We lease lab instruments to occupational-health labs at mines and foundries, and they keep asking for a benchtop workstation that digests dust samples in hot pyrophosphoric acid and then filters them, for free silica to GBZ/T 192.4-2007. Today somebody stands over a hotplate stirring. I want ten samples on board, up to 3.5 kg with the glass filled. Each gets 15 mL of acid and 15 minutes of stirring at 245 to 250 °C, then hot water up to 150 mL. All ten should be digested within four hours. An operator is around to load and pour.

It has to fit a space 900 wide, 550 deep and 650 high (mm, hoses and leads not counted), weigh under 60 kg so two people can carry it, and take no more than 1200 W at 230 V through an IEC C14 inlet. The labs have 90 mm exhaust hose, 3.2 mm reagent tubing and wash hoses with a male luer. Our units get knocked about and spilt on. Whatever dips into the glass may press no harder than 40 N on a rim or a hand. If a filter or its plumbing lets go, 300 mL must be caught and noticed. Overheating must cut out even if the software hangs. Our fitter changes wearing parts on the customer's bench with hand tools.

We'd build 120 a year, at no more than €8,000 each in parts and labour. We have an ordinary instrument-maker's shop with machining, printing, sheet metal, welding and finishing. Suppliers nearby do castings, mouldings, extrusions, glass, rubber and circuit boards, so nothing is ruled out.

**Design reasoning**

**Ten samples, 1200 watts**

The power limit sets the layout. A 300 W heater under every sample would take 3,000 W, so samples must take turns. I estimate 10 minutes to reach 250 °C, then 15 minutes of holding. One hot place needs 10 × 25 = 250 minutes, over the four hours. Two need 5 × 25 = 125, which leaves 115, 23 a pair, for dosing, moving, cooling and diluting. So two places are heated, each with its own stirring rod and temperature probe.

Either the hot place travels or the samples do. A row of ten tubes at 65 mm pitch is 9 × 65 + 44 = 629 mm long. Two 106 mm funnels at 136 mm pitch add 242, which leaves 29 mm of the 900 for covers, screen and exhaust. Two shorter rows would need a head with two horizontal axes. A carousel needs one axis and keeps heater, fume intake and nozzles still. Ten 44 mm tubes stand on a 210 mm circle, and the rear pair is the hot one.

The filters stand beside the carousel. Under the tubes they would add the 120 mm that funnel and neck stand above the deck: 562 + 120 = 682, over 650. In front, 480 + 106 = 586 breaks the depth. The operator pours; a transfer arm would mean several more axes, and the price doesn't carry them.

**Heat from below, acid from above**

A heated block that grips the tubes would have to get out of their way at each index. I use radiant heat: two ceramic emitters of 300 W, 60 mm square, 4 mm of air between window and tube. The tubes hang by their shoulders in a slit stainless plate, so their tails see the heat directly. I estimate that 63 W reach each tube, 20 W are lost again and 26 kJ are needed: 26,000 / 43 ≈ 600 s. Wasting four fifths of the power is the price of having no contact and no extra axis.

Acid will be spilt here. A fused-quartz dish lies upside down over an 18 mm upstand welded into the 316 spill tray, and its 11 mm skirt sheds liquid outside. The upstand ends 7 mm above the tray's rim, so a full tray overflows before it reaches the emitters, and there is no gasket to perish.

Each probe controls its own emitter. A comparator latch drops the relays if a probe passes 265 °C or breaks, and a capillary limiter guards the emitters. Neither needs software.

The mains rocker cuts drives and heaters, but the exhaust fan with them. So a latching stop button sits on the hood's face, above the filters, where no arm has to cross the carousel. It opens the relays and the motors' feed, also without software, and leaves the fans running.

**Turning the carousel**

A 57 mm stepper of 1.2 N m drives through a 20:80 belt: 4.8 N m, about 4.5 after losses and 2.4 while moving. Tubes, disc and plate have about 0.05 kg m²; reaching 60°/s in 0.3 s takes 0.17 N m. What sizes the motor is a hand on the disc: 20 N × 0.1325 m = 2.7 N m, held without a brake. That pulls the 9 mm belt with 69 N, over about nine teeth of the small pulley. The 6004 bearings are 28 mm apart, so 50 N pressed on the disc's edge loads them with some 240 N, which is little for that size. A slotted disc and fork confirm every station before the head may sink.

**Going down into glass**

The rods travel 170 mm, from 9 mm above the rims into the acid. A 42 mm stepper with a Tr8 × 2 screw gives 130 N at 20 mm/s for a head of about 10 N. The thread's angle is 5°, less than its friction angle, so the head stays put without a brake.

The same 130 N downwards would break a tube or hurt a hand. So the arm only lies on the nut's carrier, held by two 8 N magnets. Pressing down, it can give its weight plus the magnets: 10 + 16 = 26 N. Then they part, a switch opens after 0.5 mm and bars further steps down, and shoulder screws limit the gap to 3 mm. At the far rod, 146 mm beside the rail and 126 in front of it, 26 N makes 5 N m, a couple of about 155 N over the 32 mm carriage, which is rated 3.7 kN.

One flat stepper turns both rods, through a brass pinion of 20 teeth and two acetal wheels of 45. That leaves 0.15 N m at the rods at speed; even at 1 Pa s a 14 mm paddle at 60 rpm needs under 1 mN m. With the head down, the spindles that hold the rods pass the guide plate on the hood floor with 1.5 mm of air around them, and there is no wiper to carry acid between samples. A fan blows clean air into column and hood, and some of it leaves by those gaps. Water jets dilute the samples and rinse rods and probes over their own tubes. Water spits on acid at 250 °C, so comparators on the probes must bar it until the acid has cooled to the method's dilution temperature, measured with the head down: a lifted probe cools in air while the acid stays hot.

**Drawing it through the paper**

A vacuum pump and flask would bring acid mist into the pump. A peristaltic pump under each funnel wets only its hose and fittings, and can run backwards to flush. The 3.2 mm bore gives at most 8 mm² × 143 mm = 1.15 mL a turn, or 345 mL/min at 300 rpm, so the paper will set the pace. The motor has 0.4 N m at speed; what the hose takes must be measured. Three thumb screws open the cover and the hose comes off two barbs at the front. A 316 tray with a leak sensor lies beneath, and takes in what two more trays catch, one under the funnels and one under the lines to the column.

**What to make it from, at 120 a year**

A mould of €12,000 for the display housing would add €100 to each machine in the first year, so it is printed in nylon powder. Covers are 1.5 mm steel, laser cut, bent, welded and powder coated; that asks for straight bends and flanges. Trays, fume box and plenum are 316. Shafts and housings are turned, and arm, head plate and pump bodies are milled from plate. The 10 mm base plate is aluminium, 7.8 kg. In steel it would be 22.6 kg and take the machine past 60.

Motors, rail, pumps for reagents, valves, supply, emitters and glass are bought. Electrics sit high in the column, liquids low over a drip tray, with a partition towards the mains inlet. The head's cables hang in free spans between clips, with a loop for the crash switch.

**Putting it together, and getting back in**

Feet and uprights go on the base, then the lift, the electrics and the liquids. The column slides over from the front, and the mains plate enters from the rear. Carousel, filter deck, head and hood follow. The belt's motor end is reached through a side hatch. A rod's screw stands below the hood when the head is down. The emitters lift out from above, but only after deck, rack and window are off.

**Against the brief**

- Size: met; 809 wide from display to exhaust spigot, 498 deep over pump screws and drain barb, 562 high.
- Mass: about 51 kg by estimate; to be weighed.
- Power: met, at a rating of 1,200 W; 600 W of emitters and 300 W for water leave 300 W for the 24 V side, which a 7.5 A fuse holds to 180 W plus the supply's losses.
- 3.5 kg on board: met, by the torque and bearing loads above. The tubes outside two hangers bend the 2 mm plate with 0.81 N m, about 40 MPa beside the hangers' holes; 304 bears over 100 at 250 °C.
- 15 mL of acid: missed; the machine pumps 85 % phosphoric acid, and 15 mL of it boil down to 10.5 mL of pyrophosphoric. To leave 15 it must pump about 21, and the heat and the ten minutes must be reckoned again for that before release.
- 150 mL per sample: met; a tube holds 200. Heating a pair's 270 mL of water from 25 to 80 °C takes 270 × 4.2 × 55 / 300 ≈ 208 s of the 23 minutes; how hot it arrives is to be tested.
- 245 to 250 °C, and the ten minutes to get there: to be tested, as both rest on the heat estimate.
- Ten in four hours: missed by estimate, as a tube in still air at 25 °C takes 26,000 / 20 × ln(225 / 25) ≈ 2,860 s, or 48 minutes, to cool from 250 °C to the 50 °C at which the method adds water. A fan aimed at the hot pair's tails must cut that to 15, which leaves 8 of the pair's 23 for the rest.
- 40 N: met downwards, at 26 N; missed upwards, where the lift keeps its 130 N, with 260 N at peak. The nut must lift its carrier through a spring that yields at 40 N, 30 over the head's weight, with a switch that stops the lift.
- 300 mL caught and noticed: met under pumps and crossing lines; missed under the funnels, by 22 mL, and beside the column's drip tray. The deck has no rim, so a broken funnel spills into a tray of 252 × 110 × 11 mm = 305 mL, less 27 for necks and rings = 278. One sample is 150 mL, and the tray drains into the pumps' one, but 300 mL at once outrun the 6 mm drain: the rim must rise from 12 to 14 mm, to hold 330. The lines cross 216 mm to the column, 210 of them over a tray that is welded to the pumps' one and open to it; the rest is the wall, where no joint lies. These two hold 441 + 601 = 1,042 mL, and 300 mL stand 4.9 mm deep round the sensor. The drip tray has a 12 mm rim and holds 194 × 150 × 11 mm = 320 mL; with 10 mm it would hold 262. But the right flush line bends 15 mm past its edge, and the wash line runs 60 mm to its left. Both need a tray that reaches round the uprights, or another way.
- Knocks and spills: not shown; the display reaches 176 mm past the base on two screws. What blow it and the glass can take must be worked out, then tried, and liquid poured over the covers.
- Cut-out without software: provided in hardware; to be tested.
- Hoses and leads: met; spigot 88.9 mm, unions for 3.2 mm tube, female luer, C14.
- Wearing parts: to be tested on a bench; hose and rod are reachable with hand tools, the belt's far pulley lies some 450 mm in from the hatch, and the emitters are the slow job.
- €8,000: not costed. Two hot places, one stirring motor, hand pouring and no moulds serve it.

Other weak spots: no sensor sees a missing tube, so a dose there runs over the hot window, where it can spit, to the tray's drain; a light barrier that detects clear glass must hold it back. The large covers need their edges brushed as flat blanks, a hand step that is easily skipped, so each is to be checked before bending.

The fan on the hot pair, the lift's spring and switch, the light barrier, the comparators that bar the water, the funnel tray's higher rim and the catch for the column's two outer lines still have to be worked out. None of them is in the model that follows yet:

1. Draw them all in; no release before that.
2. Test upward force, spill paths and cooling time, and all else still to be tested above, also before release.
3. Cost the result against €8,000.

design.py (build123d, millimetres) builds the pieces and their assembly, and ends with product, the parts list, where each made piece names the folder of its shop programs. Part 1 of 5:

FILE: design.py
"""Benchtop workstation that digests dust samples in pyrophosphoric acid and filters them.

x runs to the right from the left side, y backwards from the front face, z up from the bench.
Covers and frame are drawn about the machine's front left corner, all other pieces about their own axis.
"""

import functools
import math

from build123d import *


# ---- Shop standards
SHEET, THIN = 1.5, 1  # painted covers; stainless liners
BEND = 1.5  # inside radius on the brake
EDGE = BEND + SHEET  # outside radius of a cover's bend
FLANGE, FLANGE_HOLE = 20, 12  # a fixing flange, and its holes from the outside
RELIEF = 2  # slot beside a flange
SEAM = 0.5  # gap between two covers
LEAD_IN = 0.5
EDGE_BREAK = 0.3  # on cut edges that a hand meets
TIGHT = 0.02  # a reamed press fit
BEARING_TIGHT = 0.012  # a bearing's tight seat: N7 in a bore, k6 on a shaft
WASHER = {3: (3.2, 7, 0.5), 4: (4.3, 9, 0.8), 5: (5.3, 10, 1)}  # ISO 7089: bore, outside, thickness
TOOTHED_WASHER = (4.3, 8, 0.5)  # DIN 6798, pressed flat
CLEAR = {3: 3.4, 4: 4.5, 5: 5.5, 6: 6.6}
PITCH = {3: 0.5, 4: 0.7, 5: 0.8, 6: 1}
SINK = {3: 6.7, 4: 9, 5: 11.2}  # countersinks for ISO 10642
CLINCH_HOLE, STANDOFF_HOLE = {3: 4.2, 4: 5.4}, {3: 4.2, 4: 7.1}
WELD_NUT_HOLE, WELD_NUT = 6, (9, 3.5)  # DIN 929 M4: its hole; across flats, height
WELD_COLLAR = (5.5, 0.8)  # ISO 13918 PT, M4
FLANGE_NUT = (7, 4.6, 9.8, 0.8)  # DIN 6923 M4: across flats, height; its flange and the flange's thickness
LINE_D, LINE_BORE, LINE_GRIP = 3.2, 1.6, 5  # the PTFE lines, and how far a compression end takes them in

# ---- Plinth
WIDTH, DEPTH = 600, 480
FLOOR, BASE_T = 20, 10  # top and thickness of the base plate
FOOT_W, FOOT_T, RUBBER_T = 60, 8, 2
PAD_Y, PAD_L = 142, 200  # the two side pads
FOOT_HOLES, PAD_HOLES = (80, 300, 520), (40, 120)  # along a bar and a pad
PAD_WAY_D = 10  # lets a key reach a deck screw
RUBBER_X = (30, 570)

# ---- Decks
DECK_Z, DECK_DEPTH, SPLIT_X = 169, 320, 298
CORNER_R = 12  # long edges of decks and column
SEAM_Z = 97
SLOPE, SLOPE_Z = 20, 71  # the pump panel leans back from this height
SLOPE_L = (DECK_Z - SHEET - SLOPE_Z) / math.cos(math.radians(SLOPE))
RECESS_Y, EAR_FRONT, EAR_BACK = 35, 37, 52
VENT_D, VENT_PITCH, VENT_COUNT, VENT_Y, VENT_Z, VENT_ROW = 4, 12, 23, 162, 76, 7.5
OPENING_D = 268
POSTS = [(x, y) for x in (317, 581) for y in (30, 310)]
DECK_FIXINGS = [(x, y) for x in (FLANGE_HOLE, SPLIT_X - FLANGE_HOLE) for y in (80, 300)]
PAD_WAY_AT = (FLANGE_HOLE - FOOT_W / 2, DECK_FIXINGS[1][1] - PAD_Y)
VENT_FIXINGS = [(350, FLANGE_HOLE), (550, FLANGE_HOLE), (WIDTH - FLANGE_HOLE, 80), (WIDTH - FLANGE_HOLE, 270)]
HATCH, HATCH_AT, HATCH_OPENING = (260, 120), (165, 90), (220, 96)  # in the left side: it reaches pumps, necks, fan and belt
HATCH_HOLES = (HATCH[0] - FLANGE, HATCH[1] - FLANGE)
BELT_GATE = (110, 44)  # width and height of the belt's way through the filter deck
PUMP_TRAY_X, PUMP_TRAY_Y, PUMP_TRAY_RIM = (22, 276), (3, 108), 18  # under pumps, necks and their joints
LINE_TRAY_X, LINE_TRAY_Y = (48, 220), (PUMP_TRAY_Y[1], 318)  # behind it, under the lines to the column
TRAY_PASS = (110, 170)  # the notch through which these two share what they catch
FUNNEL_TRAY_X, FUNNEL_TRAY_Y, FUNNEL_TRAY_RIM = (22, 276), (24, 136), 12  # on the deck
FUNNEL_DRAIN_AT, FUNNEL_DRAIN_L = (149, 80), 20  # the tube that leads a spill from there into the pump tray

# ---- Column
COLUMN_Z = 530
WALL_BACK = DECK_DEPTH + SHEET
SHELL_BACK = DEPTH - SHEET
COLUMN_FIXINGS = [(x, y) for x in (FLANGE_HOLE, WIDTH - FLANGE_HOLE) for y in (352, 410)]
REAR_FLANGE_Z = (55, 495)
REAR_FIXINGS = [(x, z) for x in (FLANGE_HOLE, WIDTH - FLANGE_HOLE) for z in (100, 280, 480)]
BUTTON_AT, WASH_AT = (43, 214), (47, 192)
BUTTON_D, WASH_D = 12, 8
LUER = (4.3, 7.5, 0.06)  # female luer, ISO 80369-7: mouth, depth and taper
DECK_WINDOW = (155, 90, 250, 116)  # x, z, width, height: lines and leads to the filter deck
SPIGOT_AT, SPIGOT_D, SPIGOT_WALL, SPIGOT_L = (400, 334), 88.9, 2, 30
SPIGOT_FLANGE, SPIGOT_FLANGE_T = 108, 3
SPIGOT_PITCH, FAN_WAY = 95, 82  # with its four screws out, the spigot brings the fan out through this square
GASKET_W, GASKET_T, GASKET_SQUEEZE = 106, 2, 0.4  # between plenum and column
SWITCH_AT, SWITCH_WINDOW, SWITCH_CUT = (364, 60), (42, 48), (22.2, 30.2)
INLET_AT, INLET_CUT, INLET_PITCH = (436, 55), (27.5, 32), 40  # IEC 60320 C14
BOX_W, BOX_H, BOX_DEPTH, BOX_Z = 150, 94, 30, 221  # fume box
BOX_LID_T, BOX_LIP = 3, 7  # the lid, and how far it stands out over the mouth
BOX_MOUTH = (0, 15, 92, 52)  # x and z from its middle, width, height
BOX_FALL, BOX_APRON, BOX_LAP = 1, 4, 3  # its floor falls towards the plenum; its back reaches below the floor, and laps the wall's window
BOX_FOOT, BOX_TOP = BOX_Z - BOX_H / 2, BOX_Z + BOX_H / 2 - BOX_LID_T
BOX_SCREWS, BOX_BAR, BOX_RIM = [(-35, 226), (35, 226)], 14, 10  # reached through the mouth; the bar that they pass; the rim round the back's windows
BOX_SEAL_T = 2  # foam, squeezed to the wall's thickness
PLENUM_X, PLENUM_Y, PLENUM_Z = (380, WIDTH - SHEET - GASKET_T + GASKET_SQUEEZE), 457, (120, 392)
HOT_AIR_WINDOW = (148, 120, 24)  # z, width, height: for the hot air over the emitters
DRIP_D, DRIP_WALL, DRIP_L = 8, 1, 14  # the tube that leads the plenum's condensate into the spill tray
DRIP_AT = (545, PLENUM_Z[0] + THIN + DRIP_D / 2 - DRIP_WALL)  # its bore is level with the floor
PLENUM_STUDS = [(x, z) for x in (400, 505) for z in (PLENUM_Z[0] - FLANGE_HOLE, PLENUM_Z[1] + FLANGE_HOLE)]
FANS = {"Exhaust": (80, 71.5), "Case": (80, 71.5), "Cooling": (60, 50)}  # side and hole pitch
FAN_T, FAN_SCREW_HOLE = 25, 5.5
CASE_FAN_AT, COOLING_FAN_AT = (460, 462), (97, 124)

# ---- Hood and display
HOOD_X, HOOD_Y, HOOD_Z, HOOD_R = (50, 570), 233, (336, 562), 15
HOOD_RETURN = 45  # the shell's two feet
HOOD_SCREWS = [(DECK_DEPTH - FLANGE_HOLE, z) for z in (370, 513)]
HALT_AT, HALT_D, HALT_HEAD, HALT_SHANK = (170, 385), 16, (29, 20), 30  # the stop button; its head's width and height
HOOD_FIXINGS = [(75, 365), (374, 365), (545, 425), (545, 513)]
LEDGE_X, LEDGE_W, LEDGE_L = (66, 130, 515, 554), 12, 80  # the unscrewed shell lies on this ledge and the long tongues at its ends
DISPLAY_W, DISPLAY_H, DISPLAY_T, DISPLAY_Y, DISPLAY_Z = 210, 113, 21, 245, 451
DISPLAY_BEVEL = (20, 7, 4)  # across, up and back
DISPLAY_RIDGE, DISPLAY_DISH = 2, 1.5  # inside this ridge the face falls again, towards the screen
PICTURE = (133, 75)
DISPLAY_WALL = 2.5
LCD_HOLES, BACK_HOLES = (158, 80), (192, 96)
BRACKET_L, BRACKET_W, BRACKET_H = 16, 16, 108
BRACKET_PITCH, BRACKET_BORE = 64, 9
BACKING, BACKING_Y = (56, 100, 4), 264  # spreads the display's load over the hood's side
BEZEL_SEAT = 13  # length of the blocks that the display's bolts clamp
BRACKET_Y = DISPLAY_Y + DISPLAY_T - BRACKET_W / 2
DISPLAY_X = HOOD_X[0] - BRACKET_L - DISPLAY_W / 2
LABEL_T = 1  # the plates are left blank
NOTICE, NAMEPLATE, PUMP_LABEL, HOOD_LABEL = (90, 64), (68, 23), (46, 14), (22, 72)
NOTICE_AT, NAMEPLATE_AT, PUMP_LABEL_Z, HOOD_LABEL_AT = (352, 132), (550, 42), 54, (247, 390)

# ---- Carousel
AXIS_X, AXIS_Y = 449, 160
TUBES, RING_R = 10, 105
TUBE_D, TUBE_TOP = 44, 256
TUBE_L, TUBE_WALL, TAIL_D, TAIL_L = 170, 1.6, 36, 32  # 200 mL; 15 mL stand 23 deep in the tail
DISC_D, DISC_T, DISC_Z = 265, 5, 162
REST_D, REST_BORE, REST_T, REST_HOLE = 260, 116, 2, TAIL_D + 1
REST_SLIT, REST_SLIT_R = 2, 80  # width and inner end: each tube's tongue is free to grow with the heat
REST_Z = TUBE_TOP - TUBE_L + TAIL_L + (REST_HOLE - TAIL_D) / 2  # its top face carries the tubes' 45 degree shoulders
HANGER_R, HANGER_D = 70, 10
BRIDGE_Z, BRIDGE_T, BRIDGE_X, BRIDGE_W = 50, 4, (225, 510), 102
BRIDGE_FEET = [(x, AXIS_Y + y) for x in (245, 500) for y in (-41, 41)]
BRIDGE_TOP = BRIDGE_Z + BRIDGE_T
HOUSING_PILOT, HOUSING_FLANGE, HOUSING_FLANGE_T, HOUSING_D, HOUSING_H, HOUSING_HOLES = 50, 78, 6, 54, 50, 33
MAIN_BEARING = (20, 27, 42, 12)  # 6004: bore, inner ring, outside, width
BEARING_Z, BEARING_GAP = 4, 16  # the lower bearing above the bridge, and the pair of spacers
SHAFT_SPACER = (MAIN_BEARING[0] + 0.2, 25)  # bore and outside: it touches the inner rings only
BEARING_TOP = BEARING_Z + 2 * MAIN_BEARING[3] + BEARING_GAP
SHAFT_END_D, SHAFT_COLLAR, COLLAR_H, HUB_SEAT = 16, 26, 14, 34
KEY_W, KEY_L, KEY_SUNK = 5, 14, 3  # DIN 6885
HUB_D, HUB_FLANGE, HUB_FLANGE_T, HUB_RECESS, HUB_HOLES = 32, 80, 9, 24, 31
BREAK_T = 6
HUB_Z = BRIDGE_TOP + BEARING_TOP + COLLAR_H
HUB_H = DISC_Z - BREAK_T - HUB_Z
SLINGER_D, SLINGER_H, SLINGER_T, SLINGER_SEAT, SLINGER_PLAY = 66, 13, 6, 23, 0.5  # it lies between a shoulder and the hub
BELT_PITCH, BELT_W, BELT_TEETH, SMALL_TEETH, LARGE_TEETH = 3, 9, 175, 20, 80  # HTD 3M
BELT_CENTRES, TENSION = 185.3, 6
PULLEY_L, PULLEY_HUB_L, PULLEY_RIM, PULLEY_Z = 20, 7.5, 1.2, 51.5  # PULLEY_Z is the hubs' upper end; a belt passes under flag and fork
FLAG_D, FLAG_T, FORK_R = 104, 2, 49
FLAG_SLOT, HOME_ANGLE, FLAG_FLAT = (2, 7), 9, 5  # a slot's width and depth; the home slot from a station's; the shaft's flat from its axis
TRAY_X, TRAY_Y, TRAY_RIM = (304, 595), (7, 319), 12
TRAY_Z = BRIDGE_TOP + HOUSING_FLANGE_T
SPINDLE_DAM = (60.3, 2, 20)  # tube, wall, height; dams and bosses all stand higher than the tray's rim
POST_BOSS_H, POST_BOSS_SPIGOT = 12, 8
DRAIN_AT, DRAIN_Z, DRAIN_D, DRAIN_HOSE = (338, 240), 42, 12, (9, 6)  # the tray's outlet, its hose's height, its spigot, the hose and its bore
POST_D, SPACER_D = 10, 12

# ---- Heater under the two rear tubes
STATION_Y, ROD_X = 260, 32.5  # the two tubes stand ROD_X to each side of the carousel's axis
EMITTER = (60, 60, 16)  # one under each of them
REFLECTOR, REFLECTOR_Z = (158, 68, 29), 48
REFLECTOR_HOLES, EMITTER_PITCH = (138, 48), 34
BULB_Y, BULB_PITCH, BULB_D = 21, 72, 6  # the cut-out's bulb under the reflector
INSULATION_T = 10
HEATER_SPACER_H = REFLECTOR_Z - INSULATION_T - FLOOR
HEATER_DAM = (REFLECTOR[0] + 6, REFLECTOR[1] + 6, 18)  # an upstand, welded into the tray; the reflector lifts out through it
CAP_WALL, CAP_GAP, CAP_SKIRT = 3, 3, 11  # the window is a quartz dish, upside down over the upstand: it has no joint to seal
CAP = tuple(size + 2 * (CAP_GAP + CAP_WALL) for size in HEATER_DAM[:2])
CAP_Z = TRAY_Z + THIN + HEATER_DAM[2]  # its underside
CLAMP_PLAY = 0.5  # the clamps keep the window in its place and don't touch it
CLAMP_L, CLAMP_Y, CLAMP_TOP = 100, (33.5, 56), 108  # length, wing and toe from the middle, top of the wing
CLAMP_Z = CAP_Z + CAP_WALL + CLAMP_PLAY
CLAMP_STUDS = (70, 102)

# ---- Frame and lift
STROKE = 170
LIFT_X, UPRIGHT_X = 335, 75
UPRIGHT_Y, UPRIGHT_W, UPRIGHT_T, UPRIGHT_TOP, UPRIGHT_FEET = 395, 60, 10, 526, 40
UPRIGHT_BACK = UPRIGHT_Y + UPRIGHT_T
FOOT_THREAD = 13
TIE_Z, TIE_X, MEMBER_X, MEMBER_W = 513, (75, 311), (96, 359), 25
RAIL_L, RAIL_Z, RAIL_PITCH, RAIL_H = 225, 404.5, 25, 13  # MGN12; RAIL_Z is its middle
CARRIAGE_Z, CARRIAGE_L, CARRIAGE_STEEL, CARRIAGE_HOLES = 488, 45.4, 32.4, 20
STOP_D, STOP_SEAT, STOP_X = 12, 7, LIFT_X + 12.5
STOP_Z = (CARRIAGE_Z + (CARRIAGE_L + STOP_D) / 2, CARRIAGE_Z - STROKE - (CARRIAGE_L + STOP_D) / 2)
SENSOR_X, SENSOR_EYE, OVERTRAVEL = LIFT_X - 19, 19, 3  # 1.5 from the carriage; each switches OVERTRAVEL before its stop
SENSOR_Z = tuple(z + way * (CARRIAGE_STEEL / 2 - OVERTRAVEL) - SENSOR_EYE for z, way in ((CARRIAGE_Z, 1), (CARRIAGE_Z - STROKE, -1)))
SCREW_Y, LIFT_MOTOR_Z, SCREW_L, SCREW_LEAD = 352, 225, 300, 2  # Tr8 x 2
NUT_CIRCLE, NUT_BARREL, NUT_FLANGE_T = 16, 10.2, 3.5
NUT_CARRIER_T, MAGNET, MAGNET_Y = 5, (6, 3), 11  # the arm only lies on the nut's carrier, held by two magnets of 8 N
CATCH_D, CATCH_PLAY, CATCH_THREAD = 4, 3, 7  # two shoulder screws let them part by CATCH_PLAY and no more
CRASH_Y, CRASH_D, CRASH_PITCH, CRASH_L = SCREW_Y - 21, 5, 0.5, 20  # the switch that opens when they part by 0.5
CRASH_PLUNGER, CRASH_TRAVEL = (2, 6), 1  # the arm holds its plunger in by CRASH_TRAVEL
NUT_GUIDE_X, NUT_GUIDE_D, NUT_GUIDE_L, NUT_GUIDE_PLAY = 362, 10, 290, 0.6  # the bar that keeps the carrier from turning
MOUNT_T, MOUNT_W, MOUNT_H, MOUNT_X = 3, 50, 40, (310, 370)  # lift motor bracket
MOUNT_FIXINGS = [(LIFT_X + x, LIFT_MOTOR_Z + 28) for x in (-16, 16)]
ARM_W, ARM_LEG, ARM_T, ARM_TOP = 30, 7, 12, 523
ARM_SLOT = (ARM_W + 4, 340, ARM_TOP + 2)  # width, bottom, top
NEMA17, NEMA23 = (42.3, 31, 22), (56.4, 47.14, 38.1)  # side, hole pitch, pilot

# ---- Stirring head
HEAD_Z, HEAD_T, HEAD_W, HEAD_END = 533, 12, 42, 47
HEAD_SCREWS, HEAD_DOWELS = [(-8, -12), (8, 12)], [(8, -12), (-8, 12)]  # about the arm's end
MOTOR_SCREW_SEAT = (6.5, 4)  # counterbore and its depth
SPINDLE_BEARING = (8, 10.6, 16, 5)  # 688
END_PLAY = 0.3  # between the spindle's shoulder and its lower bearing
CHUCK_D, CHUCK_L, CHUCK_GRIP = 16, 46, 38  # with the head down, the rod's set screw stands below the hood
E_CLIP, E_CLIP_COLLAR = (6, 12, 0.7), 1.25  # DIN 6799: groove, outside, thickness
MODULE, PINION_TEETH, WHEEL_TEETH, GEAR_W, GEAR_HUB_H, GEAR_GAP = 1, 20, 45, 5, 6, 0.8
BACKLASH = 0.1
ROD_D, ROD_TIP, PADDLE = 8, 265, (14, 3, 12)
ROD_Y = STATION_Y + 4  # rod and probe share the tube, one to each side of its axis
PROBE_Y, PROBE_HEAD, PROBE_LIFT = -13, 16, 1  # from its rod; length of its gland; its tip over the rod's
PROBE_D, PROBE_TIP = 4, (1.5, 30)  # straight; the thin tip dips 10 into acid that has boiled down to 10.5 mL
NOZZLE_D, NOZZLE_L, NOZZLE_TIP = 11, 30, (4.5, 6)
ACID_AT = (14.5, -6)  # the acid nozzle from the right tube's axis: its drops fall inside the rim; the water's lies between the rods
JET_D, JET_R, PLUG = 0.8, (3.1, 4.6), (2.5, 5)  # the water's jets leave a 45 degree cone at these radii, for rods and probes; the pin that shuts its tip
NOZZLE_BORE, NOZZLE_PORT_Z, NOZZLE_THREAD = 2.5, -9, 5.2
NIPPLE_SHANK, NIPPLE_HEAD, NIPPLE_BORE = 4, 3, 1.2
NOZZLES = [(AXIS_X, STATION_Y), (AXIS_X + ROD_X + ACID_AT[0], STATION_Y + ACID_AT[1])]
CLIP_LOOP, CLIP_BORE = (15, 6.5), 7  # a P-clip's loop from its screw
ANCHOR_AT, ANCHOR_L = (165, 435), 25  # the fixed clip of the head's cables, on a standoff
GUIDE, GUIDE_Y, GUIDE_PLAY = (130, 66, 4), 270, 1.5  # it touches nothing that moves; the case fan's air leaves by its gaps
GUIDE_SCREWS = [(AXIS_X + x, 296) for x in (-45, 45)]

# ---- Filter stations
FUNNEL_X, FUNNEL_Y = (81, 217), 79
FUNNEL_D, FUNNEL_TOP, JACKET_TOP, GLASS = 106, 289, 253, 2.2
RING_D, RING_T = 53, 2
RING_SQUEEZE = 0.3
NECK_Z = DECK_Z + THIN + RING_T - RING_SQUEEZE  # the funnel tray lies under the rings
NECK_AF, NECK_HEX_H, NECK_TOP_D, NECK_H = 35, 10, 31, 16
NECK_THREAD, NECK_PITCH, NECK_THREAD_L, NECK_END = 25, 1.5, 15, -19
STEM_D, STEM_L, SPOUT_D, SPOUT_END = 18, 14, 10, -6  # the ground stems of jacket and funnel
SEAL_CORD, SEAL_DEPTH, SEAL_W, SEAL_Z = 2, 1.65, 2.7, (6, -4.7)  # an O-ring on each stem, and its groove from the glass
SPOUT_LEAD_IN = 1.5  # more than the funnel can wander in its jacket
PAPER_APEX, PAPER_SLOPE = -54, math.tan(math.radians(30))  # below the funnel's shoulder: the 60 degree cone of a paper folded in four
SUPPORT_H, SUPPORT_R, SUPPORT_WALL = 16, 9.8, 1.8  # the hollow cone under the paper's tip; its wall is measured level
SUPPORT_HOLE, SUPPORT_ROWS, SUPPORT_TIP = 1.5, (5.5, 10), 2  # six holes a row at these heights, and one in the tip
OUTLET_THREAD, OUTLET_L, OUTLET_LEG = 6, 12, (13, -5)  # the elbow under the neck
PUMP_X, PUMP_UP = (88, 223), 55  # PUMP_UP is measured along the slope
COVER_D, COVER_T, EAR_R, PUMP_WINDOW = 80, 5, 6, 70
PUMP_SCREW_R, PUMP_SCREW_ANGLES = 39, (198, 270, 342)
PUMP_STUD_ANGLES, COVER_THREAD, KEY_WAY_D = (234, 306), 12, 5
BOSS_D, BOSS_H = 24, 12
BOSS_SPIGOT, JOURNAL_D, JOURNAL_L = 18, 10, 11
PUMP_D, PUMP_FLAT, PUMP_T, TRACK_D, TRACK_DEPTH = 92, 35, 23, 52, 18
HOSE_D, HOSE_BORE, HOSE_GAP = 6.4, 3.2, 2.8
FINGER_ROOM, ELBOW_THREAD, BARB_L = (64, 26), 6, 8  # behind the cover, where the hose's ends are pulled off their barbs
HOSE_CLIP = (0.8, 4)  # band and width
WEEP_D, WEEP_R = 2.5, 24  # at the track's lowest point: a split hose drains into the tray
ROLLER_D, ROLLER_W, PIN_D = 12, 11, 4
ROLLER_R = (TRACK_D - ROLLER_D) / 2 - HOSE_GAP
CARRIER_D, CARRIER_HUB, CARRIER_L, CARRIER_CHEEK, CARRIER_GAP = 42, 20, 18, 3.5, 0.8  # the hose passes between cheek and track
HOSE_Z = CARRIER_GAP + CARRIER_L / 2 - TRACK_DEPTH  # below the body's face

# ---- Inside the column
PLATE_T, PLATE_X = 2, (40, 365)
PLATE_BACK = UPRIGHT_BACK + PLATE_T
ELECTRICS_Z, FLUIDS_Z = (215, 495), (70, 208)
ELECTRICS_FIXINGS = [(x, z) for x in (55, 358) for z in (228, 484)]
FLUIDS_FIXINGS = [(x, z) for x in (55, 358) for z in (82, 196)]
SUPPLY_AT, SUPPLY_HOLES = (205, 275), (150, 50)
BOARD, BOARD_AT, BOARD_HOLES, BOARD_LIFT = (220, 124, 1.6), (205, 414), (172, 76), 8
BOARD_HOLE = 3.2
MOTOR_PLUGS = ("Lift motor", "Carousel motor", "Rinse pump", "Right pump", "Water pump", "Acid pump", "Left pump", "Stirrer motor")
SWITCHED_PLUGS = ("Exhaust fan", "Case fan", "Safety relay", "Left relay", "Water relay", "Drain valve right", "Drain valve left", "Wash valve", "Water valve", "Cooling fan")
SENSOR_PLUGS = ("Upper sensor", "Lower sensor", "Home sensor", "Leak sensor")
PLUGS = {  # where each keyed plug sits on the controller board
    **{name: (x, -56) for name, x in zip(MOTOR_PLUGS, (-71, -52, -33, -14, 14, 33, 52, 71))},
    **{name: (-98 + 11 * k, 55) for k, name in enumerate(SWITCHED_PLUGS)},
    **{name: (16 + 14 * k, 55) for k, name in enumerate(SENSOR_PLUGS)},
    **{name: (72 + 13 * k, 55) for k, name in enumerate(("Wash button", "Right probe", "Left probe"))},
    **{name: (103, 22 - 22 * k) for k, name in enumerate(("Display", "Floats", "Data link", "Drip sensor"))},
    "Right relay": (-102, 34),
    "Emitter relay": (-103, -40),
    "Crash switch": (-90, -56),
    "Stop button": (90, -56),
    "Supply": (-102, -22),
}
DOSER_X, DOSER_Z, DOSER_CUT, DOSER_PITCH = (137, 205, 273), 172, 44, 54
VALVE_X, VALVE_Z, VALVE_STAGGER, VALVE_PITCH = (128, 180, 232, 284), 92, 18, 16
WATER_HEATER_AT, WATER_HEATER_PITCH, WATER_HEATER_LIFT = (195, 116), 54, 8  # on the fluids plate's dry face
PORT_X, DRAIN_PORT_X, PORT_Z = (130, 156, 182, 208, 234, 260, 286), 312, 42
PORT_SPAN, PORT_H, PORT_ARCH = (35, 345), 42, 13.5  # the drip tray slides out under the arch
SOCKET_X, SOCKET_D, PORT_D, PORT_SHANK = (58, 92), 16, 10, 12
PORT_FIXINGS = [(75, SHELL_BACK - FLANGE_HOLE), (334, SHELL_BACK - FLANGE_HOLE)]
DRIP_TRAY_X, DRIP_TRAY_Y, DRIP_TRAY_RIM, DRIP_SENSOR_AT = (107, 303), (324, 476), 12, (150, 440)  # under pumps, valves and ports
LEAK_BODY, LEAK_LEAD = (20, 16, 10), 14  # a leak sensor; its lead leaves at the side, below the tray's rim, and runs this far before it rises
PARTITION_X, PARTITION_Y, PARTITION_TOP, PARTITION_WING = 371, (WALL_BACK + SEAM, SHELL_BACK - SEAM), 170, 41
PARTITION_FIXINGS = [(PARTITION_X + FLANGE_HOLE, y) for y in (340, 460)]
CUTOUT_AT, CUTOUT_BUSH, CUTOUT_WAY = (392, 94), 10, 22  # on the partition's wing; its button looks out through the rear panel
MAINS_X, MAINS_Z, MAINS_T, MAINS_LIFT = (378, 578), (412, 524), 6, 25  # the mains plate, above the plenum: all its screws look out at the rear
MAINS_BACK = DECK_DEPTH + MAINS_LIFT + MAINS_T
MAINS_FIXINGS = [(x, z) for x in (386, 562) for z in (420, 516)]
CHASE_X = 376  # the mains cores rise between partition and plenum
# Units with a foot for two screws: place on their plate, turn, screw pitch, screw size, thickness under the heads
BASE_UNITS = {
    "Mains filter": (500, 450, 0, 62, 4, 1),
    "Heater socket": (AXIS_X, 306, 0, 34, 3, 2),
}
MAINS_UNITS = {
    "Terminal strip": (403, 468, 90, 70, 3, 4),
    "Safety relay": (450, 498, 0, 58, 3, 2),
    "Emitter relay": (522, 498, 0, 58, 3, 2),
    "Left relay": (440, 444, 90, 47.6, 4, 3),
    "Right relay": (487, 444, 90, 47.6, 4, 3),
    "Water relay": (534, 444, 90, 47.6, 4, 3),
}
ALL_UNITS = BASE_UNITS | MAINS_UNITS | {
    "Home fork": (AXIS_X - FORK_R - 10, AXIS_Y, 90, 20, 3, 3),  # under the bridge, inside the belt's loop
    "Leak sensor": (155, 60, 0, 30, 3, 2),  # stuck into the pump tray
}
EARTH_POINTS = [(x, 468) for x in (562, 440, 454, 542)]  # behind the plenum, a screw for each lead: from the inlet, to column, strip and rear panel
COLUMN_EARTH, REAR_EARTH = (500, 80), (545, 130)  # pressed studs in the wall and the rear panel
# Grommets: where they sit, and the holes for them
HOOD_GROMMET, LINE_GROMMET, HEATER_GROMMET, PARTITION_GROMMET = (140, 450), (280, 324), (449, 33), (373, 96)
PLENUM_GROMMET, DRAIN_GROMMET = (550, 275), (DRAIN_AT[0], DRAIN_Z)
GROMMET_HOLE, SMALL_GROMMET_HOLE = 20, 12

X, Y, Z = Vector(1, 0, 0), Vector(0, 1, 0), Vector(0, 0, 1)
BOTTOM = (Align.CENTER, Align.CENTER, Align.MIN)
TOP = (Align.CENTER, Align.CENTER, Align.MAX)


# ---- Drawing aids
def front(y):
    """The plane at that depth, with x and z as its coordinates."""
    return Plane.XZ.offset(-y)


def side(x):
    """The plane at that distance from the left, with y and z as its coordinates."""
    return Plane.YZ.offset(x)


def level(z):
    return Plane.XY.offset(z)


def polar(r, angles, centre=(0, 0)):
    return [(centre[0] + r * math.cos(math.radians(a)), centre[1] + r * math.sin(math.radians(a))) for a in angles]


def corners(w, h=None, centre=(0, 0)):
    return [(centre[0] + i * w / 2, centre[1] + j * (h or w) / 2) for i in (-1, 1) for j in (-1, 1)]


def strip(plane, points, radius=BEND, t=SHEET):
    """The section of a bent sheet: one face runs through the points, the metal lies to its right. radius: inside, one or one for each bend."""
    points = [Vector(p) for p in points]
    ways = [(b - a).normalized() for a, b in zip(points, points[1:])]
    rights = [w.cross(Z) for w in ways]
    shifts = [rights[0], *((a + b) / (1 + a.dot(b)) for a, b in zip(rights, rights[1:])), rights[-1]]
    radii = radius if isinstance(radius, tuple) else (radius,) * (len(points) - 2)
    outside = [a.cross(b).Z < 0 for a, b in zip(ways, ways[1:])]
    far = [p + s * t for p, s in zip(points, shifts)]
    with BuildSketch(plane) as section:
        with BuildLine():
            for face, near in ((points, True), (far, False)):
                here = face[0]
                for corner, a, b, r, out in zip(face[1:], ways, ways[1:], radii, outside):
                    leg = (r + t * (out == near)) * (a - b).length / (a + b).length
                    Line(here, corner - a * leg)
                    TangentArc(corner - a * leg, here := corner + b * leg, tangent=a)
                Line(here, face[-1])
            Line(points[0], far[0])
            Line(points[-1], far[-1])
        make_face()
    return section.sketch


def holes(plane, d, points, depth=2 * SHEET):
    with Locations(plane), Locations(*points):
        Hole(d / 2, depth)


def window(plane, centre, w, h, r=0.0, depth=2 * SHEET):
    with BuildSketch(plane) as opening, Locations(centre):
        RectangleRounded(w, h, r) if r else Rectangle(w, h)
    extrude(opening.sketch, amount=depth, both=True, mode=Mode.SUBTRACT)


def break_edges(sheet, way, sides=1, above=-math.inf):
    """Chamfers the cut edges on the side of a sheet that looks that way, or on both, through all its bends. Holes for fasteners come afterwards, and stay square."""
    smooth = lambda a, b: any(a.normal_at(e @ 0.5).dot(b.normal_at(e @ 0.5)) > 0.999 for e in set(a.edges()) & set(b.edges()))
    skin = list(sheet.faces().filter_by(Plane((0, 0, 0), z_dir=way)).sort_by(Axis((0, 0, 0), way))[-sides:])
    for face in skin:
        skin += [other for other in sheet.faces() if other not in skin and smooth(face, other)]
    edges = [edge for face in skin for edge in face.edges()]
    chamfer([edge for edge in edges if edges.count(edge) == 1 and edge.center().Z > above], EDGE_BREAK)


def block(xs, ys, zs, mode=Mode.ADD):
    with Locations((min(xs), min(ys), min(zs))):
        Box(*(abs(b - a) for a, b in (xs, ys, zs)), align=Align.MIN, mode=mode)


def peg(d, z0, z1, points=((0, 0),), plane=Plane.XY, mode=Mode.ADD):
    with Locations(plane.offset((z0 + z1) / 2)), Locations(*points):
        Cylinder(d / 2, abs(z1 - z0), mode=mode)


def chamfered(outline):
    """The corners (r, z) of a turned outline; a third number breaks that corner by so much."""
    out = []
    for before, (r, z, *size), after in zip([outline[-1], *outline], outline, [*outline[1:], outline[0]]):
        for other in (before, after) if size else ():
            run = math.dist(other[:2], (r, z))
            out.append((r + (other[0] - r) * size[0] / run, z + (other[1] - z) * size[0] / run))
        out += [] if size else [(r, z)]
    return out


def half_section(outline):
    with BuildSketch(Plane.XZ) as section:
        Polygon(*chamfered(outline), align=None)
    return section.sketch


def drill_point(d):
    """How far a 118 degree drill's tip runs ahead of its full diameter."""
    return d / 2 * math.tan(math.radians(31))


def blind_thread(d, depth, z=0, way=-1):
    """The outline of a tapped blind hole from its mouth at z to the drill's tip; the drill runs three pitches past the thread."""
    core, end = d - PITCH[d], depth + 3 * PITCH[d]
    return [(d / 2, z), (d / 2, z + way * depth), (core / 2, z + way * depth), (core / 2, z + way * end), (0, z + way * (end + drill_point(core)))]


@functools.cache
def tap_tool(d, depth):
    with BuildPart() as tool:
        revolve(half_section([(0, 0), *blind_thread(d, depth)]), Axis.Z)
    return tool.part


def tapped(places, d, depth):
    """Blind threads that enter against each place's z."""
    tool = tap_tool(d, depth)
    with Locations(*places):
        add(tool, mode=Mode.SUBTRACT)


@functools.cache
def drill_tool(d, depth):
    with BuildPart() as tool:
        revolve(half_section([(0, 0), (d / 2, 0), (d / 2, -depth), (0, -depth - drill_point(d))]), Axis.Z)
    return tool.part


def drilled(places, d, depth):
    """Blind holes that enter against each place's z."""
    tool = drill_tool(d, depth)
    with Locations(*places):
        add(tool, mode=Mode.SUBTRACT)


def facing(point, way, x_dir=None):
    """A place at the point whose z points that way."""
    way = Vector(way)
    return Location(Plane(point, x_dir or (Y if abs(way.X) > 0.9 else X), way))


def upward(points, z, way=Z):
    return [facing((x, y, z), way) for x, y in points]


def on_front(points, y, way=-Y):
    return [facing((x, y, z), way) for x, z in points]


def on_side(points, x, way=X):
    return [facing((x, y, z), way) for y, z in points]


def unit_holes(name):
    x, y, turn, pitch, *_ = ALL_UNITS[name]
    return polar(pitch / 2, (turn, turn + 180), (x, y))


def unit_threads(units, d):
    return [p for name, unit in units.items() if unit[4] == d for p in unit_holes(name)]


def pan(w, h, depth, t):
    """An open box of sheet with its floor on z = 0 and closed corners."""
    edge = BEND + t
    with BuildPart() as box:
        extrude(strip(front(edge - h / 2), [(w / 2, depth), (w / 2, 0), (-w / 2, 0), (-w / 2, depth)], t=t), amount=h - 2 * edge, dir=Y)
        extrude(strip(side(edge - w / 2), [(h / 2, depth), (h / 2, 0), (-h / 2, 0), (-h / 2, depth)], t=t), amount=w - 2 * edge, dir=X)
        for s in (-1, 1):
            block((-w / 2, w / 2), (s * h / 2, s * (h / 2 - t)), (edge + RELIEF, depth))
            block((s * w / 2, s * (w / 2 - t)), (t + SEAM - h / 2, h / 2 - t - SEAM), (edge + RELIEF, depth))
    return box.part


def flat_plate(w, h, t, r):
    with BuildPart() as plate:
        with BuildSketch():
            RectangleRounded(w, h, r)
        extrude(amount=t)
    return plate.part


SLOPE_PLANE = Plane(Location((0, 0, SLOPE_Z), (90 - SLOPE, 0, 0)))  # the pump panel's face: x, and up the slope


# ---- Plinth
def base_threads(d):
    own = {3: [], 4: [*VENT_FIXINGS, *PARTITION_FIXINGS, *PORT_FIXINGS, *EARTH_POINTS, *corners(*REFLECTOR_HOLES, (AXIS_X, STATION_Y))], 5: [*BRIDGE_FEET, *POSTS, *foot_fixings()]}
    return own[d] + unit_threads(BASE_UNITS, d)


def foot_fixings():
    return [(x, y) for y in (FOOT_W / 2, DEPTH - FOOT_W / 2) for x in FOOT_HOLES] + [(x, PAD_Y + y) for x in (FOOT_W / 2, WIDTH - FOOT_W / 2) for y in PAD_HOLES]


def upright_fixings():
    return [(x + s * UPRIGHT_FEET / 2, UPRIGHT_Y + UPRIGHT_T / 2) for x in (UPRIGHT_X, LIFT_X) for s in (-1, 1)]


def base_plate_blank():
    with BuildPart() as blank:
        with BuildSketch(level(FLOOR)), Locations((WIDTH / 2, DEPTH / 2)):
            RectangleRounded(WIDTH, DEPTH, 2)
        extrude(amount=-BASE_T)
    return blank.part


def make_base_plate():
    with BuildPart() as plate:
        add(base_plate_blank())
        break_edges(plate, Z, sides=2)
        for d in (3, 4, 5):
            holes(level(FLOOR), d, base_threads(d), BASE_T)  # tapped
        holes(level(FLOOR), CLEAR[4], DECK_FIXINGS + COLUMN_FIXINGS, BASE_T)
        holes(level(FLOOR), CLEAR[5], upright_fixings(), BASE_T)
    return plate.part


def make_foot_bar():
    with BuildPart() as bar:
        block((0, WIDTH), (-FOOT_W / 2, FOOT_W / 2), (0, FOOT_T))
        with Locations(*upward([(x, 0) for x in FOOT_HOLES], 0, -Z)):
            CounterSinkHole(CLEAR[5] / 2, SINK[5] / 2, counter_sink_angle=90)
    return bar.part


def make_foot_pad():
    with BuildPart() as pad:
        block((-FOOT_W / 2, FOOT_W / 2), (0, PAD_L), (0, FOOT_T))
        with Locations(*upward([(0, y) for y in PAD_HOLES], 0, -Z)):
            CounterSinkHole(CLEAR[5] / 2, SINK[5] / 2, counter_sink_angle=90)
        holes(level(0), PAD_WAY_D, [PAD_WAY_AT], FOOT_T)
    return pad.part


# ---- Filter deck
def make_filter_deck(brushed=True):
    with BuildPart() as deck:
        path = [(FLANGE, FLOOR), (0, FLOOR), (0, DECK_Z), (SPLIT_X, DECK_Z), (SPLIT_X, FLOOR), (SPLIT_X - FLANGE, FLOOR)]
        extrude(strip(front(0), path, (BEND, CORNER_R - SHEET, BEND, BEND)), amount=DECK_DEPTH - SEAM, dir=Y)
        with BuildSketch(level(DECK_Z)):  # the recess between the two ears
            Polygon((EAR_FRONT, 0), (SPLIT_X - EAR_FRONT, 0), (SPLIT_X - EAR_BACK, RECESS_Y), (EAR_BACK, RECESS_Y), align=None)
        extrude(amount=-SHEET, mode=Mode.SUBTRACT)
        window(side(0), HATCH_AT, *HATCH_OPENING, 8)
        if brushed:
            break_edges(deck, Z, sides=2)
        holes(level(DECK_Z), NECK_THREAD + 0.5, [(x, FUNNEL_Y) for x in FUNNEL_X])
        holes(level(DECK_Z), DRIP_D + 2, [FUNNEL_DRAIN_AT])
        holes(level(FLOOR), CLINCH_HOLE[4], DECK_FIXINGS)
        window(side(SPLIT_X), (AXIS_Y, FLOOR), BELT_GATE[0], 2 * BELT_GATE[1], 4, FLANGE + 1)
        holes(side(SPLIT_X), FANS["Cooling"][0] - 4, [COOLING_FAN_AT])
        holes(side(SPLIT_X), FAN_SCREW_HOLE, corners(FANS["Cooling"][1], centre=COOLING_FAN_AT))
        holes(side(0), CLINCH_HOLE[4], corners(*HATCH_HOLES, HATCH_AT))
    return deck.part


def make_side_hatch():
    with BuildPart() as hatch:
        add(flat_plate(*HATCH, SHEET, 4))
        break_edges(hatch, Z)
        holes(level(0), CLEAR[4], corners(*HATCH_HOLES))
    return hatch.part


def make_pump_panel(brushed=True):
    top = SLOPE_PLANE.from_local_coords((0, SLOPE_L))
    with BuildPart() as panel:
        extrude(strip(side(SHEET), [(0, FLOOR + SHEET), (0, SLOPE_Z), (top.Y, top.Z)]), amount=SPLIT_X - 2 * SHEET, dir=X)
        across = panel.edges().filter_by(lambda e: e.geom_type == GeomType.LINE and abs(e.length - SHEET) < 0.01)
        left, right = across.group_by(Axis.Z)[-1].sort_by(Axis.X)
        fillet(left, CORNER_R - SEAM)
        fillet([right, *across.group_by(Axis.Z)[0]], 2)
        if brushed:
            break_edges(panel, -Y, sides=2)
        for x in PUMP_X:
            holes(SLOPE_PLANE, PUMP_WINDOW, [(x, PUMP_UP)])
            holes(SLOPE_PLANE, CLEAR[3], polar(PUMP_SCREW_R, PUMP_SCREW_ANGLES, (x, PUMP_UP)))
            holes(SLOPE_PLANE, 3, polar(PUMP_SCREW_R + 1, PUMP_STUD_ANGLES, (x, PUMP_UP)))  # pressed studs
    return panel.part


# ---- Carousel module
def make_vent_panel():
    left, back, root = SPLIT_X + SEAM, DECK_DEPTH - SEAM, FLOOR + EDGE
    with BuildPart() as panel:
        extrude(strip(level(root), [(WIDTH, back), (WIDTH, 0), (left, 0)]), amount=SEAM_Z - SEAM / 2 - root, dir=Z)
        extrude(strip(side(left), [(FLANGE, FLOOR), (0, FLOOR), (0, root + 1)]), amount=WIDTH - EDGE - 1 - left, dir=X)
        extrude(strip(front(EDGE + 1), [(WIDTH, root + 1), (WIDTH, FLOOR), (WIDTH - FLANGE, FLOOR)]), amount=back - EDGE - 1, dir=Y)
        with BuildSketch(level(FLOOR)):  # the flanges part at the corner and clear two posts
            with Locations((WIDTH - EDGE, EDGE)):
                Polygon((-1, 0), (0, 0), (0, 1), (-9, 10), (-9, 35), (-18, 35), (-18, 17), align=None)
            with Locations((POSTS[3][0], back)):
                Rectangle(12, 32)
        extrude(amount=SHEET, mode=Mode.SUBTRACT)
        with BuildSketch(side(WIDTH)):
            with Locations((VENT_Y, VENT_Z - VENT_ROW), (VENT_Y - VENT_PITCH / 2, VENT_Z), (VENT_Y, VENT_Z + VENT_ROW)), GridLocations(VENT_PITCH, 0, VENT_COUNT, 1):
                Circle(VENT_D / 2)
        extrude(amount=-SHEET, mode=Mode.SUBTRACT)
        break_edges(panel, X, above=root + 1)
        holes(level(FLOOR), CLEAR[4], VENT_FIXINGS)
    return panel.part


def make_carousel_deck(brushed=True):
    with BuildPart() as deck:
        path = [(SPLIT_X + SEAM, DECK_Z - 12), (SPLIT_X + SEAM, DECK_Z), (WIDTH, DECK_Z), (WIDTH, SEAM_Z + SEAM / 2)]
        extrude(strip(front(SHEET), path, (BEND, CORNER_R - SHEET)), amount=DECK_DEPTH - SEAM - SHEET, dir=Y)
        holes(level(DECK_Z), OPENING_D, [(AXIS_X, AXIS_Y)])
        if brushed:
            break_edges(deck, Z, sides=2)
        holes(level(DECK_Z), CLEAR[4], POSTS)
    return deck.part


def make_deck_front():
    with BuildPart() as plate:
        with BuildSketch(front(0)) as face:
            with Locations((SPLIT_X + SEAM, SEAM_Z + SEAM / 2)):
                Rectangle(WIDTH - SPLIT_X - SEAM, DECK_Z - SEAM_Z - SEAM / 2, align=Align.MIN)
            left, right = face.vertices().group_by(Axis.Y)[-1].sort_by(Axis.X)
            fillet(right, CORNER_R)
            fillet(face.vertices().group_by(Axis.X)[0].sort_by(Axis.Y)[-1], EDGE)
        extrude(amount=-SHEET)
        break_edges(plate, -Y)
    return plate.part


# ---- Column
def fan_way(plane, centre, screw_hole):
    window(plane, centre, FAN_WAY, FAN_WAY, 4)
    holes(plane, screw_hole, corners(SPIGOT_PITCH, centre=centre))


def plenum_ways(plane, drip_hole):
    z, w, h = HOT_AIR_WINDOW
    window(plane, (AXIS_X, z), w, h, 5)
    holes(plane, drip_hole, [DRIP_AT])


BOX_FIXINGS = [(AXIS_X + x, z) for x, z in BOX_SCREWS]
BOX_WAY = (BOX_FOOT - BOX_APRON - BOX_LAP, BOX_TOP - BOX_LAP)  # sill and head of the wall's window


def fume_ways(plane, screw_hole):
    """Two windows with the screws' bar between them; the lower one's sill is flush with the fume box's floor."""
    bar = BOX_SCREWS[0][1]
    for low, high in ((BOX_FOOT + SHEET - BOX_FALL, bar - BOX_BAR / 2), (bar + BOX_BAR / 2, BOX_TOP - BOX_RIM)):
        window(plane, (AXIS_X, (low + high) / 2), BOX_W - 2 * BOX_RIM, high - low, 2)
    holes(plane, screw_hole, BOX_FIXINGS)


def make_column_shell(brushed=True):
    with BuildPart() as shell:
        path = [(FLANGE, FLOOR), (0, FLOOR), (0, COLUMN_Z), (WIDTH, COLUMN_Z), (WIDTH, FLOOR), (WIDTH - FLANGE, FLOOR)]
        extrude(strip(front(WALL_BACK), path, (BEND, CORNER_R - SHEET, CORNER_R - SHEET, BEND)), amount=SHELL_BACK - WALL_BACK, dir=Y)
        low, high = REAR_FLANGE_Z
        block((-1, WIDTH + 1), (SHELL_BACK - EDGE - 1, SHELL_BACK), (low - RELIEF, high + RELIEF), Mode.SUBTRACT)
        for path in ([(0, SHELL_BACK - FLANGE), (0, SHELL_BACK), (FLANGE, SHELL_BACK)], [(WIDTH - FLANGE, SHELL_BACK), (WIDTH, SHELL_BACK), (WIDTH, SHELL_BACK - FLANGE)]):
            extrude(strip(level(low), path), amount=high - low, dir=Z)  # flanges for the rear panel
        window(side(WIDTH), SWITCH_AT, *SWITCH_WINDOW, 1)
        if brushed:
            break_edges(shell, Z, sides=2)
        holes(front(SHELL_BACK), CLINCH_HOLE[4], REAR_FIXINGS)
        holes(level(FLOOR), CLINCH_HOLE[4], COLUMN_FIXINGS)
        fan_way(side(WIDTH), SPIGOT_AT, CLEAR[4])
        window(side(WIDTH), INLET_AT, *INLET_CUT, 2)
        holes(side(WIDTH), CLEAR[3], polar(INLET_PITCH / 2, (0, 180), INLET_AT))
    return shell.part


def column_face(y):
    with BuildSketch(front(y)) as face:
        with Locations((0, FLOOR)):
            Rectangle(WIDTH, COLUMN_Z - FLOOR, align=Align.MIN)
        fillet(face.vertices().group_by(Axis.Y)[-1], CORNER_R)
        fillet(face.vertices().group_by(Axis.Y)[0], EDGE)
    return face.sketch

def make_column_wall():
    plane = front(DECK_DEPTH)
    slot_w, low, high = ARM_SLOT
    with BuildPart() as wall:
        extrude(column_face(DECK_DEPTH), amount=SHEET, dir=Y)
        window(plane, (LIFT_X, (low + high) / 2), slot_w, high - low, 1.5)
        window(plane, DECK_WINDOW[:2], *DECK_WINDOW[2:], 8)
        break_edges(wall, -Y)
        holes(plane, BUTTON_D + 0.2, [BUTTON_AT])
        holes(plane, WASH_D + 0.2, [WASH_AT])
        plenum_ways(plane, DRIP_D + 2)
        window(plane, (AXIS_X, sum(BOX_WAY) / 2), BOX_W - 2 * BOX_LAP, BOX_WAY[1] - BOX_WAY[0], 3)  # the fume box's seal lies in it
        holes(plane, 4, [*PLENUM_STUDS, COLUMN_EARTH])
        holes(plane, STANDOFF_HOLE[4], MAINS_FIXINGS)
        holes(plane, CLINCH_HOLE[4], HOOD_FIXINGS)
        holes(plane, CLEAR[4], [(x, TIE_Z) for x in TIE_X])
        holes(plane, GROMMET_HOLE, [HOOD_GROMMET, HEATER_GROMMET, DRAIN_GROMMET])
        holes(plane, SMALL_GROMMET_HOLE, [LINE_GROMMET])
    return wall.part


def finger_guard(r):
    """Slots of 5 that fill a circle."""
    with BuildSketch() as slots:
        for y in range(-32, 33, 8):
            with Locations((0, y)):
                SlotOverall(round(2 * math.sqrt(r**2 - y**2)), 5)
    return slots.sketch


def make_rear_panel(brushed=True):
    size, pitch = FANS["Case"]
    with BuildPart() as panel:
        extrude(column_face(SHELL_BACK), amount=SHEET, dir=Y)
        holes(front(DEPTH), CUTOUT_WAY, [CUTOUT_AT])
        window(front(DEPTH), (sum(PORT_SPAN) / 2, PORT_Z + 1), PORT_SPAN[1] - PORT_SPAN[0] - 16, 28, 4)
        with BuildSketch(front(DEPTH)):
            with Locations(CASE_FAN_AT):
                add(finger_guard(size / 2 - 2))
            with Locations((SUPPLY_AT[0], SUPPLY_AT[1]), (SUPPLY_AT[0], VALVE_Z + 30)), GridLocations(70, 10, 3, 3):  # air outlets, small enough to keep column and hood under pressure
                SlotOverall(60, 4)
        extrude(amount=SHEET, mode=Mode.SUBTRACT)
        if brushed:
            break_edges(panel, Y, sides=2)
        holes(front(DEPTH), CLEAR[4], REAR_FIXINGS)
        holes(front(DEPTH), 4, [REAR_EARTH])
        holes(front(DEPTH), FAN_SCREW_HOLE, corners(pitch, centre=CASE_FAN_AT))
    return panel.part


def make_fume_box():
    """Open towards its back and towards its lid; y points down."""
    w, top, low, depth, root = BOX_W / 2, BOX_LID_T - BOX_H / 2, BOX_H / 2, BOX_DEPTH - SHEET, EDGE + RELIEF
    floor = lambda z, above=0: (low + BOX_FALL * z / depth - above, z)
    with BuildPart() as box:
        extrude(strip(front(top), [(w, depth), (w, 0), (-w, 0), (-w, depth)]), amount=low - EDGE - 1 - top, dir=Y)
        extrude(strip(side(EDGE - w), [floor(depth - 0.1), floor(0), (top, 0)]), amount=BOX_W - 2 * EDGE, dir=X)
        extrude(strip(side(-w), [floor(depth - 0.1), floor(root)]), amount=BOX_W, dir=X)
        with BuildSketch(side(-w), side(w - SHEET)):
            Polygon((top, root), floor(root, SHEET + SEAM), floor(depth, SHEET + SEAM), (top, depth), align=None)
        extrude(amount=SHEET, dir=X)
        window(level(0), (BOX_MOUTH[0], -BOX_MOUTH[1]), *BOX_MOUTH[2:], 3)
    return box.part


def make_fume_box_back():
    with BuildPart() as back:
        block((AXIS_X - BOX_W / 2, AXIS_X + BOX_W / 2), (DECK_DEPTH - SHEET, DECK_DEPTH), (BOX_FOOT - BOX_APRON, BOX_TOP))
        fume_ways(front(DECK_DEPTH), CLEAR[4])
    return back.part


def make_fume_box_seal():  # between the box and the plenum, so that no fume meets the wall
    with BuildPart() as seal:
        with BuildSketch(front(WALL_BACK)), Locations((AXIS_X, sum(BOX_WAY) / 2)):
            RectangleRounded(BOX_W - 2 * BOX_LAP - 1, BOX_WAY[1] - BOX_WAY[0] - 1, 3)
        extrude(amount=BOX_SEAL_T)
        fume_ways(front(WALL_BACK), CLEAR[4])
    return seal.part


def make_fume_box_lid():
    with BuildPart() as lid:
        with BuildSketch() as plan:
            Rectangle(BOX_W, BOX_DEPTH + BOX_LIP, align=(Align.CENTER, Align.MAX))
            fillet(plan.vertices().group_by(Axis.Y)[0], 2)
        extrude(amount=BOX_LID_T)
    return lid.part


def make_switch_plate():
    with BuildPart() as plate:
        add(flat_plate(SWITCH_WINDOW[0] + 20, SWITCH_WINDOW[1] + 16, SHEET, 3))
        window(level(0), (0, 0), *SWITCH_CUT)
    return plate.part


def make_spigot_flange():
    with BuildPart() as flange:
        add(flat_plate(SPIGOT_FLANGE, SPIGOT_FLANGE, SPIGOT_FLANGE_T, 2))
        extrude(finger_guard(SPIGOT_D / 2 - 3), amount=SPIGOT_FLANGE_T, mode=Mode.SUBTRACT)
        holes(level(0), 4, corners(FANS["Exhaust"][1]), SPIGOT_FLANGE_T)  # pressed studs for the fan
        with Locations(*upward(corners(SPIGOT_PITCH), SPIGOT_FLANGE_T)):
            CounterSinkHole(CLEAR[4] / 2, SINK[4] / 2, counter_sink_angle=90)
    return flange.part


def make_spigot_tube():  # takes exhaust hose of 90 bore
    with BuildPart() as tube:
        with BuildSketch():
            Circle(SPIGOT_D / 2)
            Circle(SPIGOT_D / 2 - SPIGOT_WALL, mode=Mode.SUBTRACT)
        extrude(amount=SPIGOT_L)
    return tube.part


# ---- Hood
def make_hood_shell(brushed=True):
    (left, right), (low, high) = HOOD_X, HOOD_Z
    with BuildPart() as shell:
        path = [(left + HOOD_RETURN, low), (left, low), (left, high), (right, high), (right, low), (right - HOOD_RETURN, low)]
        extrude(strip(front(HOOD_Y + SHEET), path, HOOD_R - SHEET), amount=DECK_DEPTH - SEAM - HOOD_Y - SHEET, dir=Y)
        if brushed:
            break_edges(shell, Z, sides=2)
        for x in HOOD_X:
            holes(side(x), CLEAR[4], HOOD_SCREWS)
        holes(side(left), CLEAR[4], polar(BRACKET_PITCH / 2, (90, 270), (BRACKET_Y, DISPLAY_Z)))
        holes(side(left), BRACKET_BORE + 1, [(BRACKET_Y, DISPLAY_Z)])
    return shell.part


def make_hood_face():
    with BuildPart() as face:
        with BuildSketch(front(HOOD_Y)), Locations((sum(HOOD_X) / 2, sum(HOOD_Z) / 2)):
            RectangleRounded(HOOD_X[1] - HOOD_X[0], HOOD_Z[1] - HOOD_Z[0], HOOD_R)
        extrude(amount=-SHEET)
        break_edges(face, -Y)
        holes(front(HOOD_Y), HALT_D + 0.2, [HALT_AT])
    return face.part


def rod_ways(plane, play):
    """A keyhole for each chuck and the probe in front of it."""
    with BuildSketch(plane) as ways, Locations((-ROD_X, 0), (ROD_X, 0)):
        Circle(CHUCK_D / 2 + play)
        with Locations((0, PROBE_Y / 2)):
            SlotCenterToCenter(-PROBE_Y, PROBE_D + 2 * play, rotation=90)
    return ways.sketch


def make_hood_back():  # back and floor of the hood
    left, right = HOOD_X[0] + SHEET + 0.2, HOOD_X[1] - SHEET - 0.2
    low, high = HOOD_Z[0], HOOD_Z[1] - SHEET - SEAM
    floor_x, slot_w = HOOD_X[0] + HOOD_RETURN + SEAM, ARM_SLOT[0]
    with BuildPart() as back:
        path = [(left, DECK_DEPTH - FLANGE - 2), (left, DECK_DEPTH), (right, DECK_DEPTH), (right, DECK_DEPTH - FLANGE - 2)]
        extrude(strip(level(low + HOOD_R), path), amount=HOOD_Z[1] - low - 2 * HOOD_R, dir=Z)
        with BuildSketch(front(DECK_DEPTH)) as crown:
            with Locations((left + EDGE, low + HOOD_R)):
                Rectangle(right - left - 2 * EDGE, high - low - HOOD_R, align=Align.MIN)
            fillet(crown.vertices().group_by(Axis.Y)[-1], HOOD_R - 4)
        extrude(amount=SHEET)
        path = [(DECK_DEPTH, low + HOOD_R + 1), (DECK_DEPTH, low), (HOOD_Y + SHEET + SEAM, low)]
        extrude(strip(side(floor_x), path), amount=sum(HOOD_X) - 2 * floor_x, dir=X)
        start, *between, end = LEDGE_X
        block((left, right), (DECK_DEPTH - SHEET, DECK_DEPTH), (high - EDGE - 1, high), Mode.SUBTRACT)
        extrude(strip(side(start), [(DECK_DEPTH - LEDGE_L, high), (DECK_DEPTH, high), (DECK_DEPTH, high - FLANGE)]), amount=end - start, dir=X)
        block(between, (DECK_DEPTH - LEDGE_L, DECK_DEPTH - LEDGE_W), (high - SHEET, high), Mode.SUBTRACT)
        block((LIFT_X - slot_w / 2, LIFT_X + slot_w / 2), (DECK_DEPTH - 10, DECK_DEPTH), (low, ARM_SLOT[2]), Mode.SUBTRACT)
        holes(front(DECK_DEPTH), CLEAR[4], [*HOOD_FIXINGS, *((x, TIE_Z) for x in TIE_X)])
        holes(front(DECK_DEPTH), GROMMET_HOLE, [HOOD_GROMMET])
        holes(front(DECK_DEPTH), STANDOFF_HOLE[4], [ANCHOR_AT])
        for x in (left, right):
            holes(side(x), CLINCH_HOLE[4], HOOD_SCREWS)
        extrude(rod_ways(Plane((AXIS_X, ROD_Y, low)), GUIDE_PLAY + 1), amount=SHEET, dir=Z, mode=Mode.SUBTRACT)
        holes(level(low), CLEAR[5], NOZZLES)
        holes(level(low), CLINCH_HOLE[3], GUIDE_SCREWS)
    return back.part


# ---- Display: its face looks along z, and its back lies on z = 0
def make_display_bezel():
    across, up, deep = DISPLAY_BEVEL
    inner_w, inner_h, seat = DISPLAY_W - 2 * DISPLAY_WALL, DISPLAY_H - 2 * DISPLAY_WALL, DISPLAY_T - DISPLAY_WALL
    with BuildPart() as bezel:
        for z, w, h in ((0, DISPLAY_W, DISPLAY_H), (DISPLAY_T - deep, DISPLAY_W, DISPLAY_H), (DISPLAY_T, DISPLAY_W - 2 * across, DISPLAY_H - 2 * up)):
            with BuildSketch(level(z)):
                RectangleRounded(w, h, 2)
        loft(ruled=True)
        for z, w, h in ((0, inner_w, inner_h), (seat - deep, inner_w, inner_h), (seat, inner_w - 2 * across, inner_h - 2 * up)):
            with BuildSketch(level(z)):
                Rectangle(w, h)
        loft(ruled=True, mode=Mode.SUBTRACT)
        for z, w, h in ((DISPLAY_T - DISPLAY_DISH, *PICTURE), (DISPLAY_T, DISPLAY_W - 2 * (across + DISPLAY_RIDGE), DISPLAY_H - 2 * (up + DISPLAY_RIDGE))):
            with BuildSketch(level(z)):
                Rectangle(w, h)
        loft(ruled=True, mode=Mode.SUBTRACT)
        window(level(DISPLAY_T), (0, 0), *PICTURE, depth=DISPLAY_T)
        peg(8, 0, seat - deep + 1.5, corners(*BACK_HOLES))  # bosses
        peg(2.3, 0, 11, corners(*BACK_HOLES), mode=Mode.SUBTRACT)
        peg(8, seat - 8, seat + 1, corners(*LCD_HOLES))
        peg(2.3, seat - 8, seat + 0.5, corners(*LCD_HOLES), mode=Mode.SUBTRACT)
        for y in (-BRACKET_PITCH / 2, BRACKET_PITCH / 2):  # seats for the bracket's bolts
            block((DISPLAY_W / 2 - BEZEL_SEAT, DISPLAY_W / 2 - 1), (y - 7, y + 7), (0, seat - deep + 2))
            holes(side(DISPLAY_W / 2), CLEAR[4], [(y, BRACKET_W / 2)], BEZEL_SEAT)
        holes(side(DISPLAY_W / 2), BRACKET_BORE, [(0, BRACKET_W / 2)], 4)
    return bezel.part


def make_display_back():
    with BuildPart() as back:
        add(flat_plate(DISPLAY_W, DISPLAY_H, SHEET, 2))
        holes(level(0), CLEAR[3], corners(*BACK_HOLES))
    return back.part


def make_display_bracket():
    with BuildPart() as bracket:
        Box(BRACKET_W, BRACKET_H, BRACKET_L, align=BOTTOM)
        holes(level(0), CLEAR[4], polar(BRACKET_PITCH / 2, (90, 270)), BRACKET_L)
        holes(level(0), BRACKET_BORE, [(0, 0)], BRACKET_L)  # the cable's way
    return bracket.part


def make_display_backing():
    axis = (BRACKET_Y - BACKING_Y, 0)
    with BuildPart() as plate:
        add(flat_plate(*BACKING, 4))
        holes(level(0), CLEAR[4], polar(BRACKET_PITCH / 2, (90, 270), axis), BACKING[2])
        holes(level(0), BRACKET_BORE + 1, [axis], BACKING[2])
    return plate.part


def make_notice_plate():
    return flat_plate(*NOTICE, LABEL_T, 2)
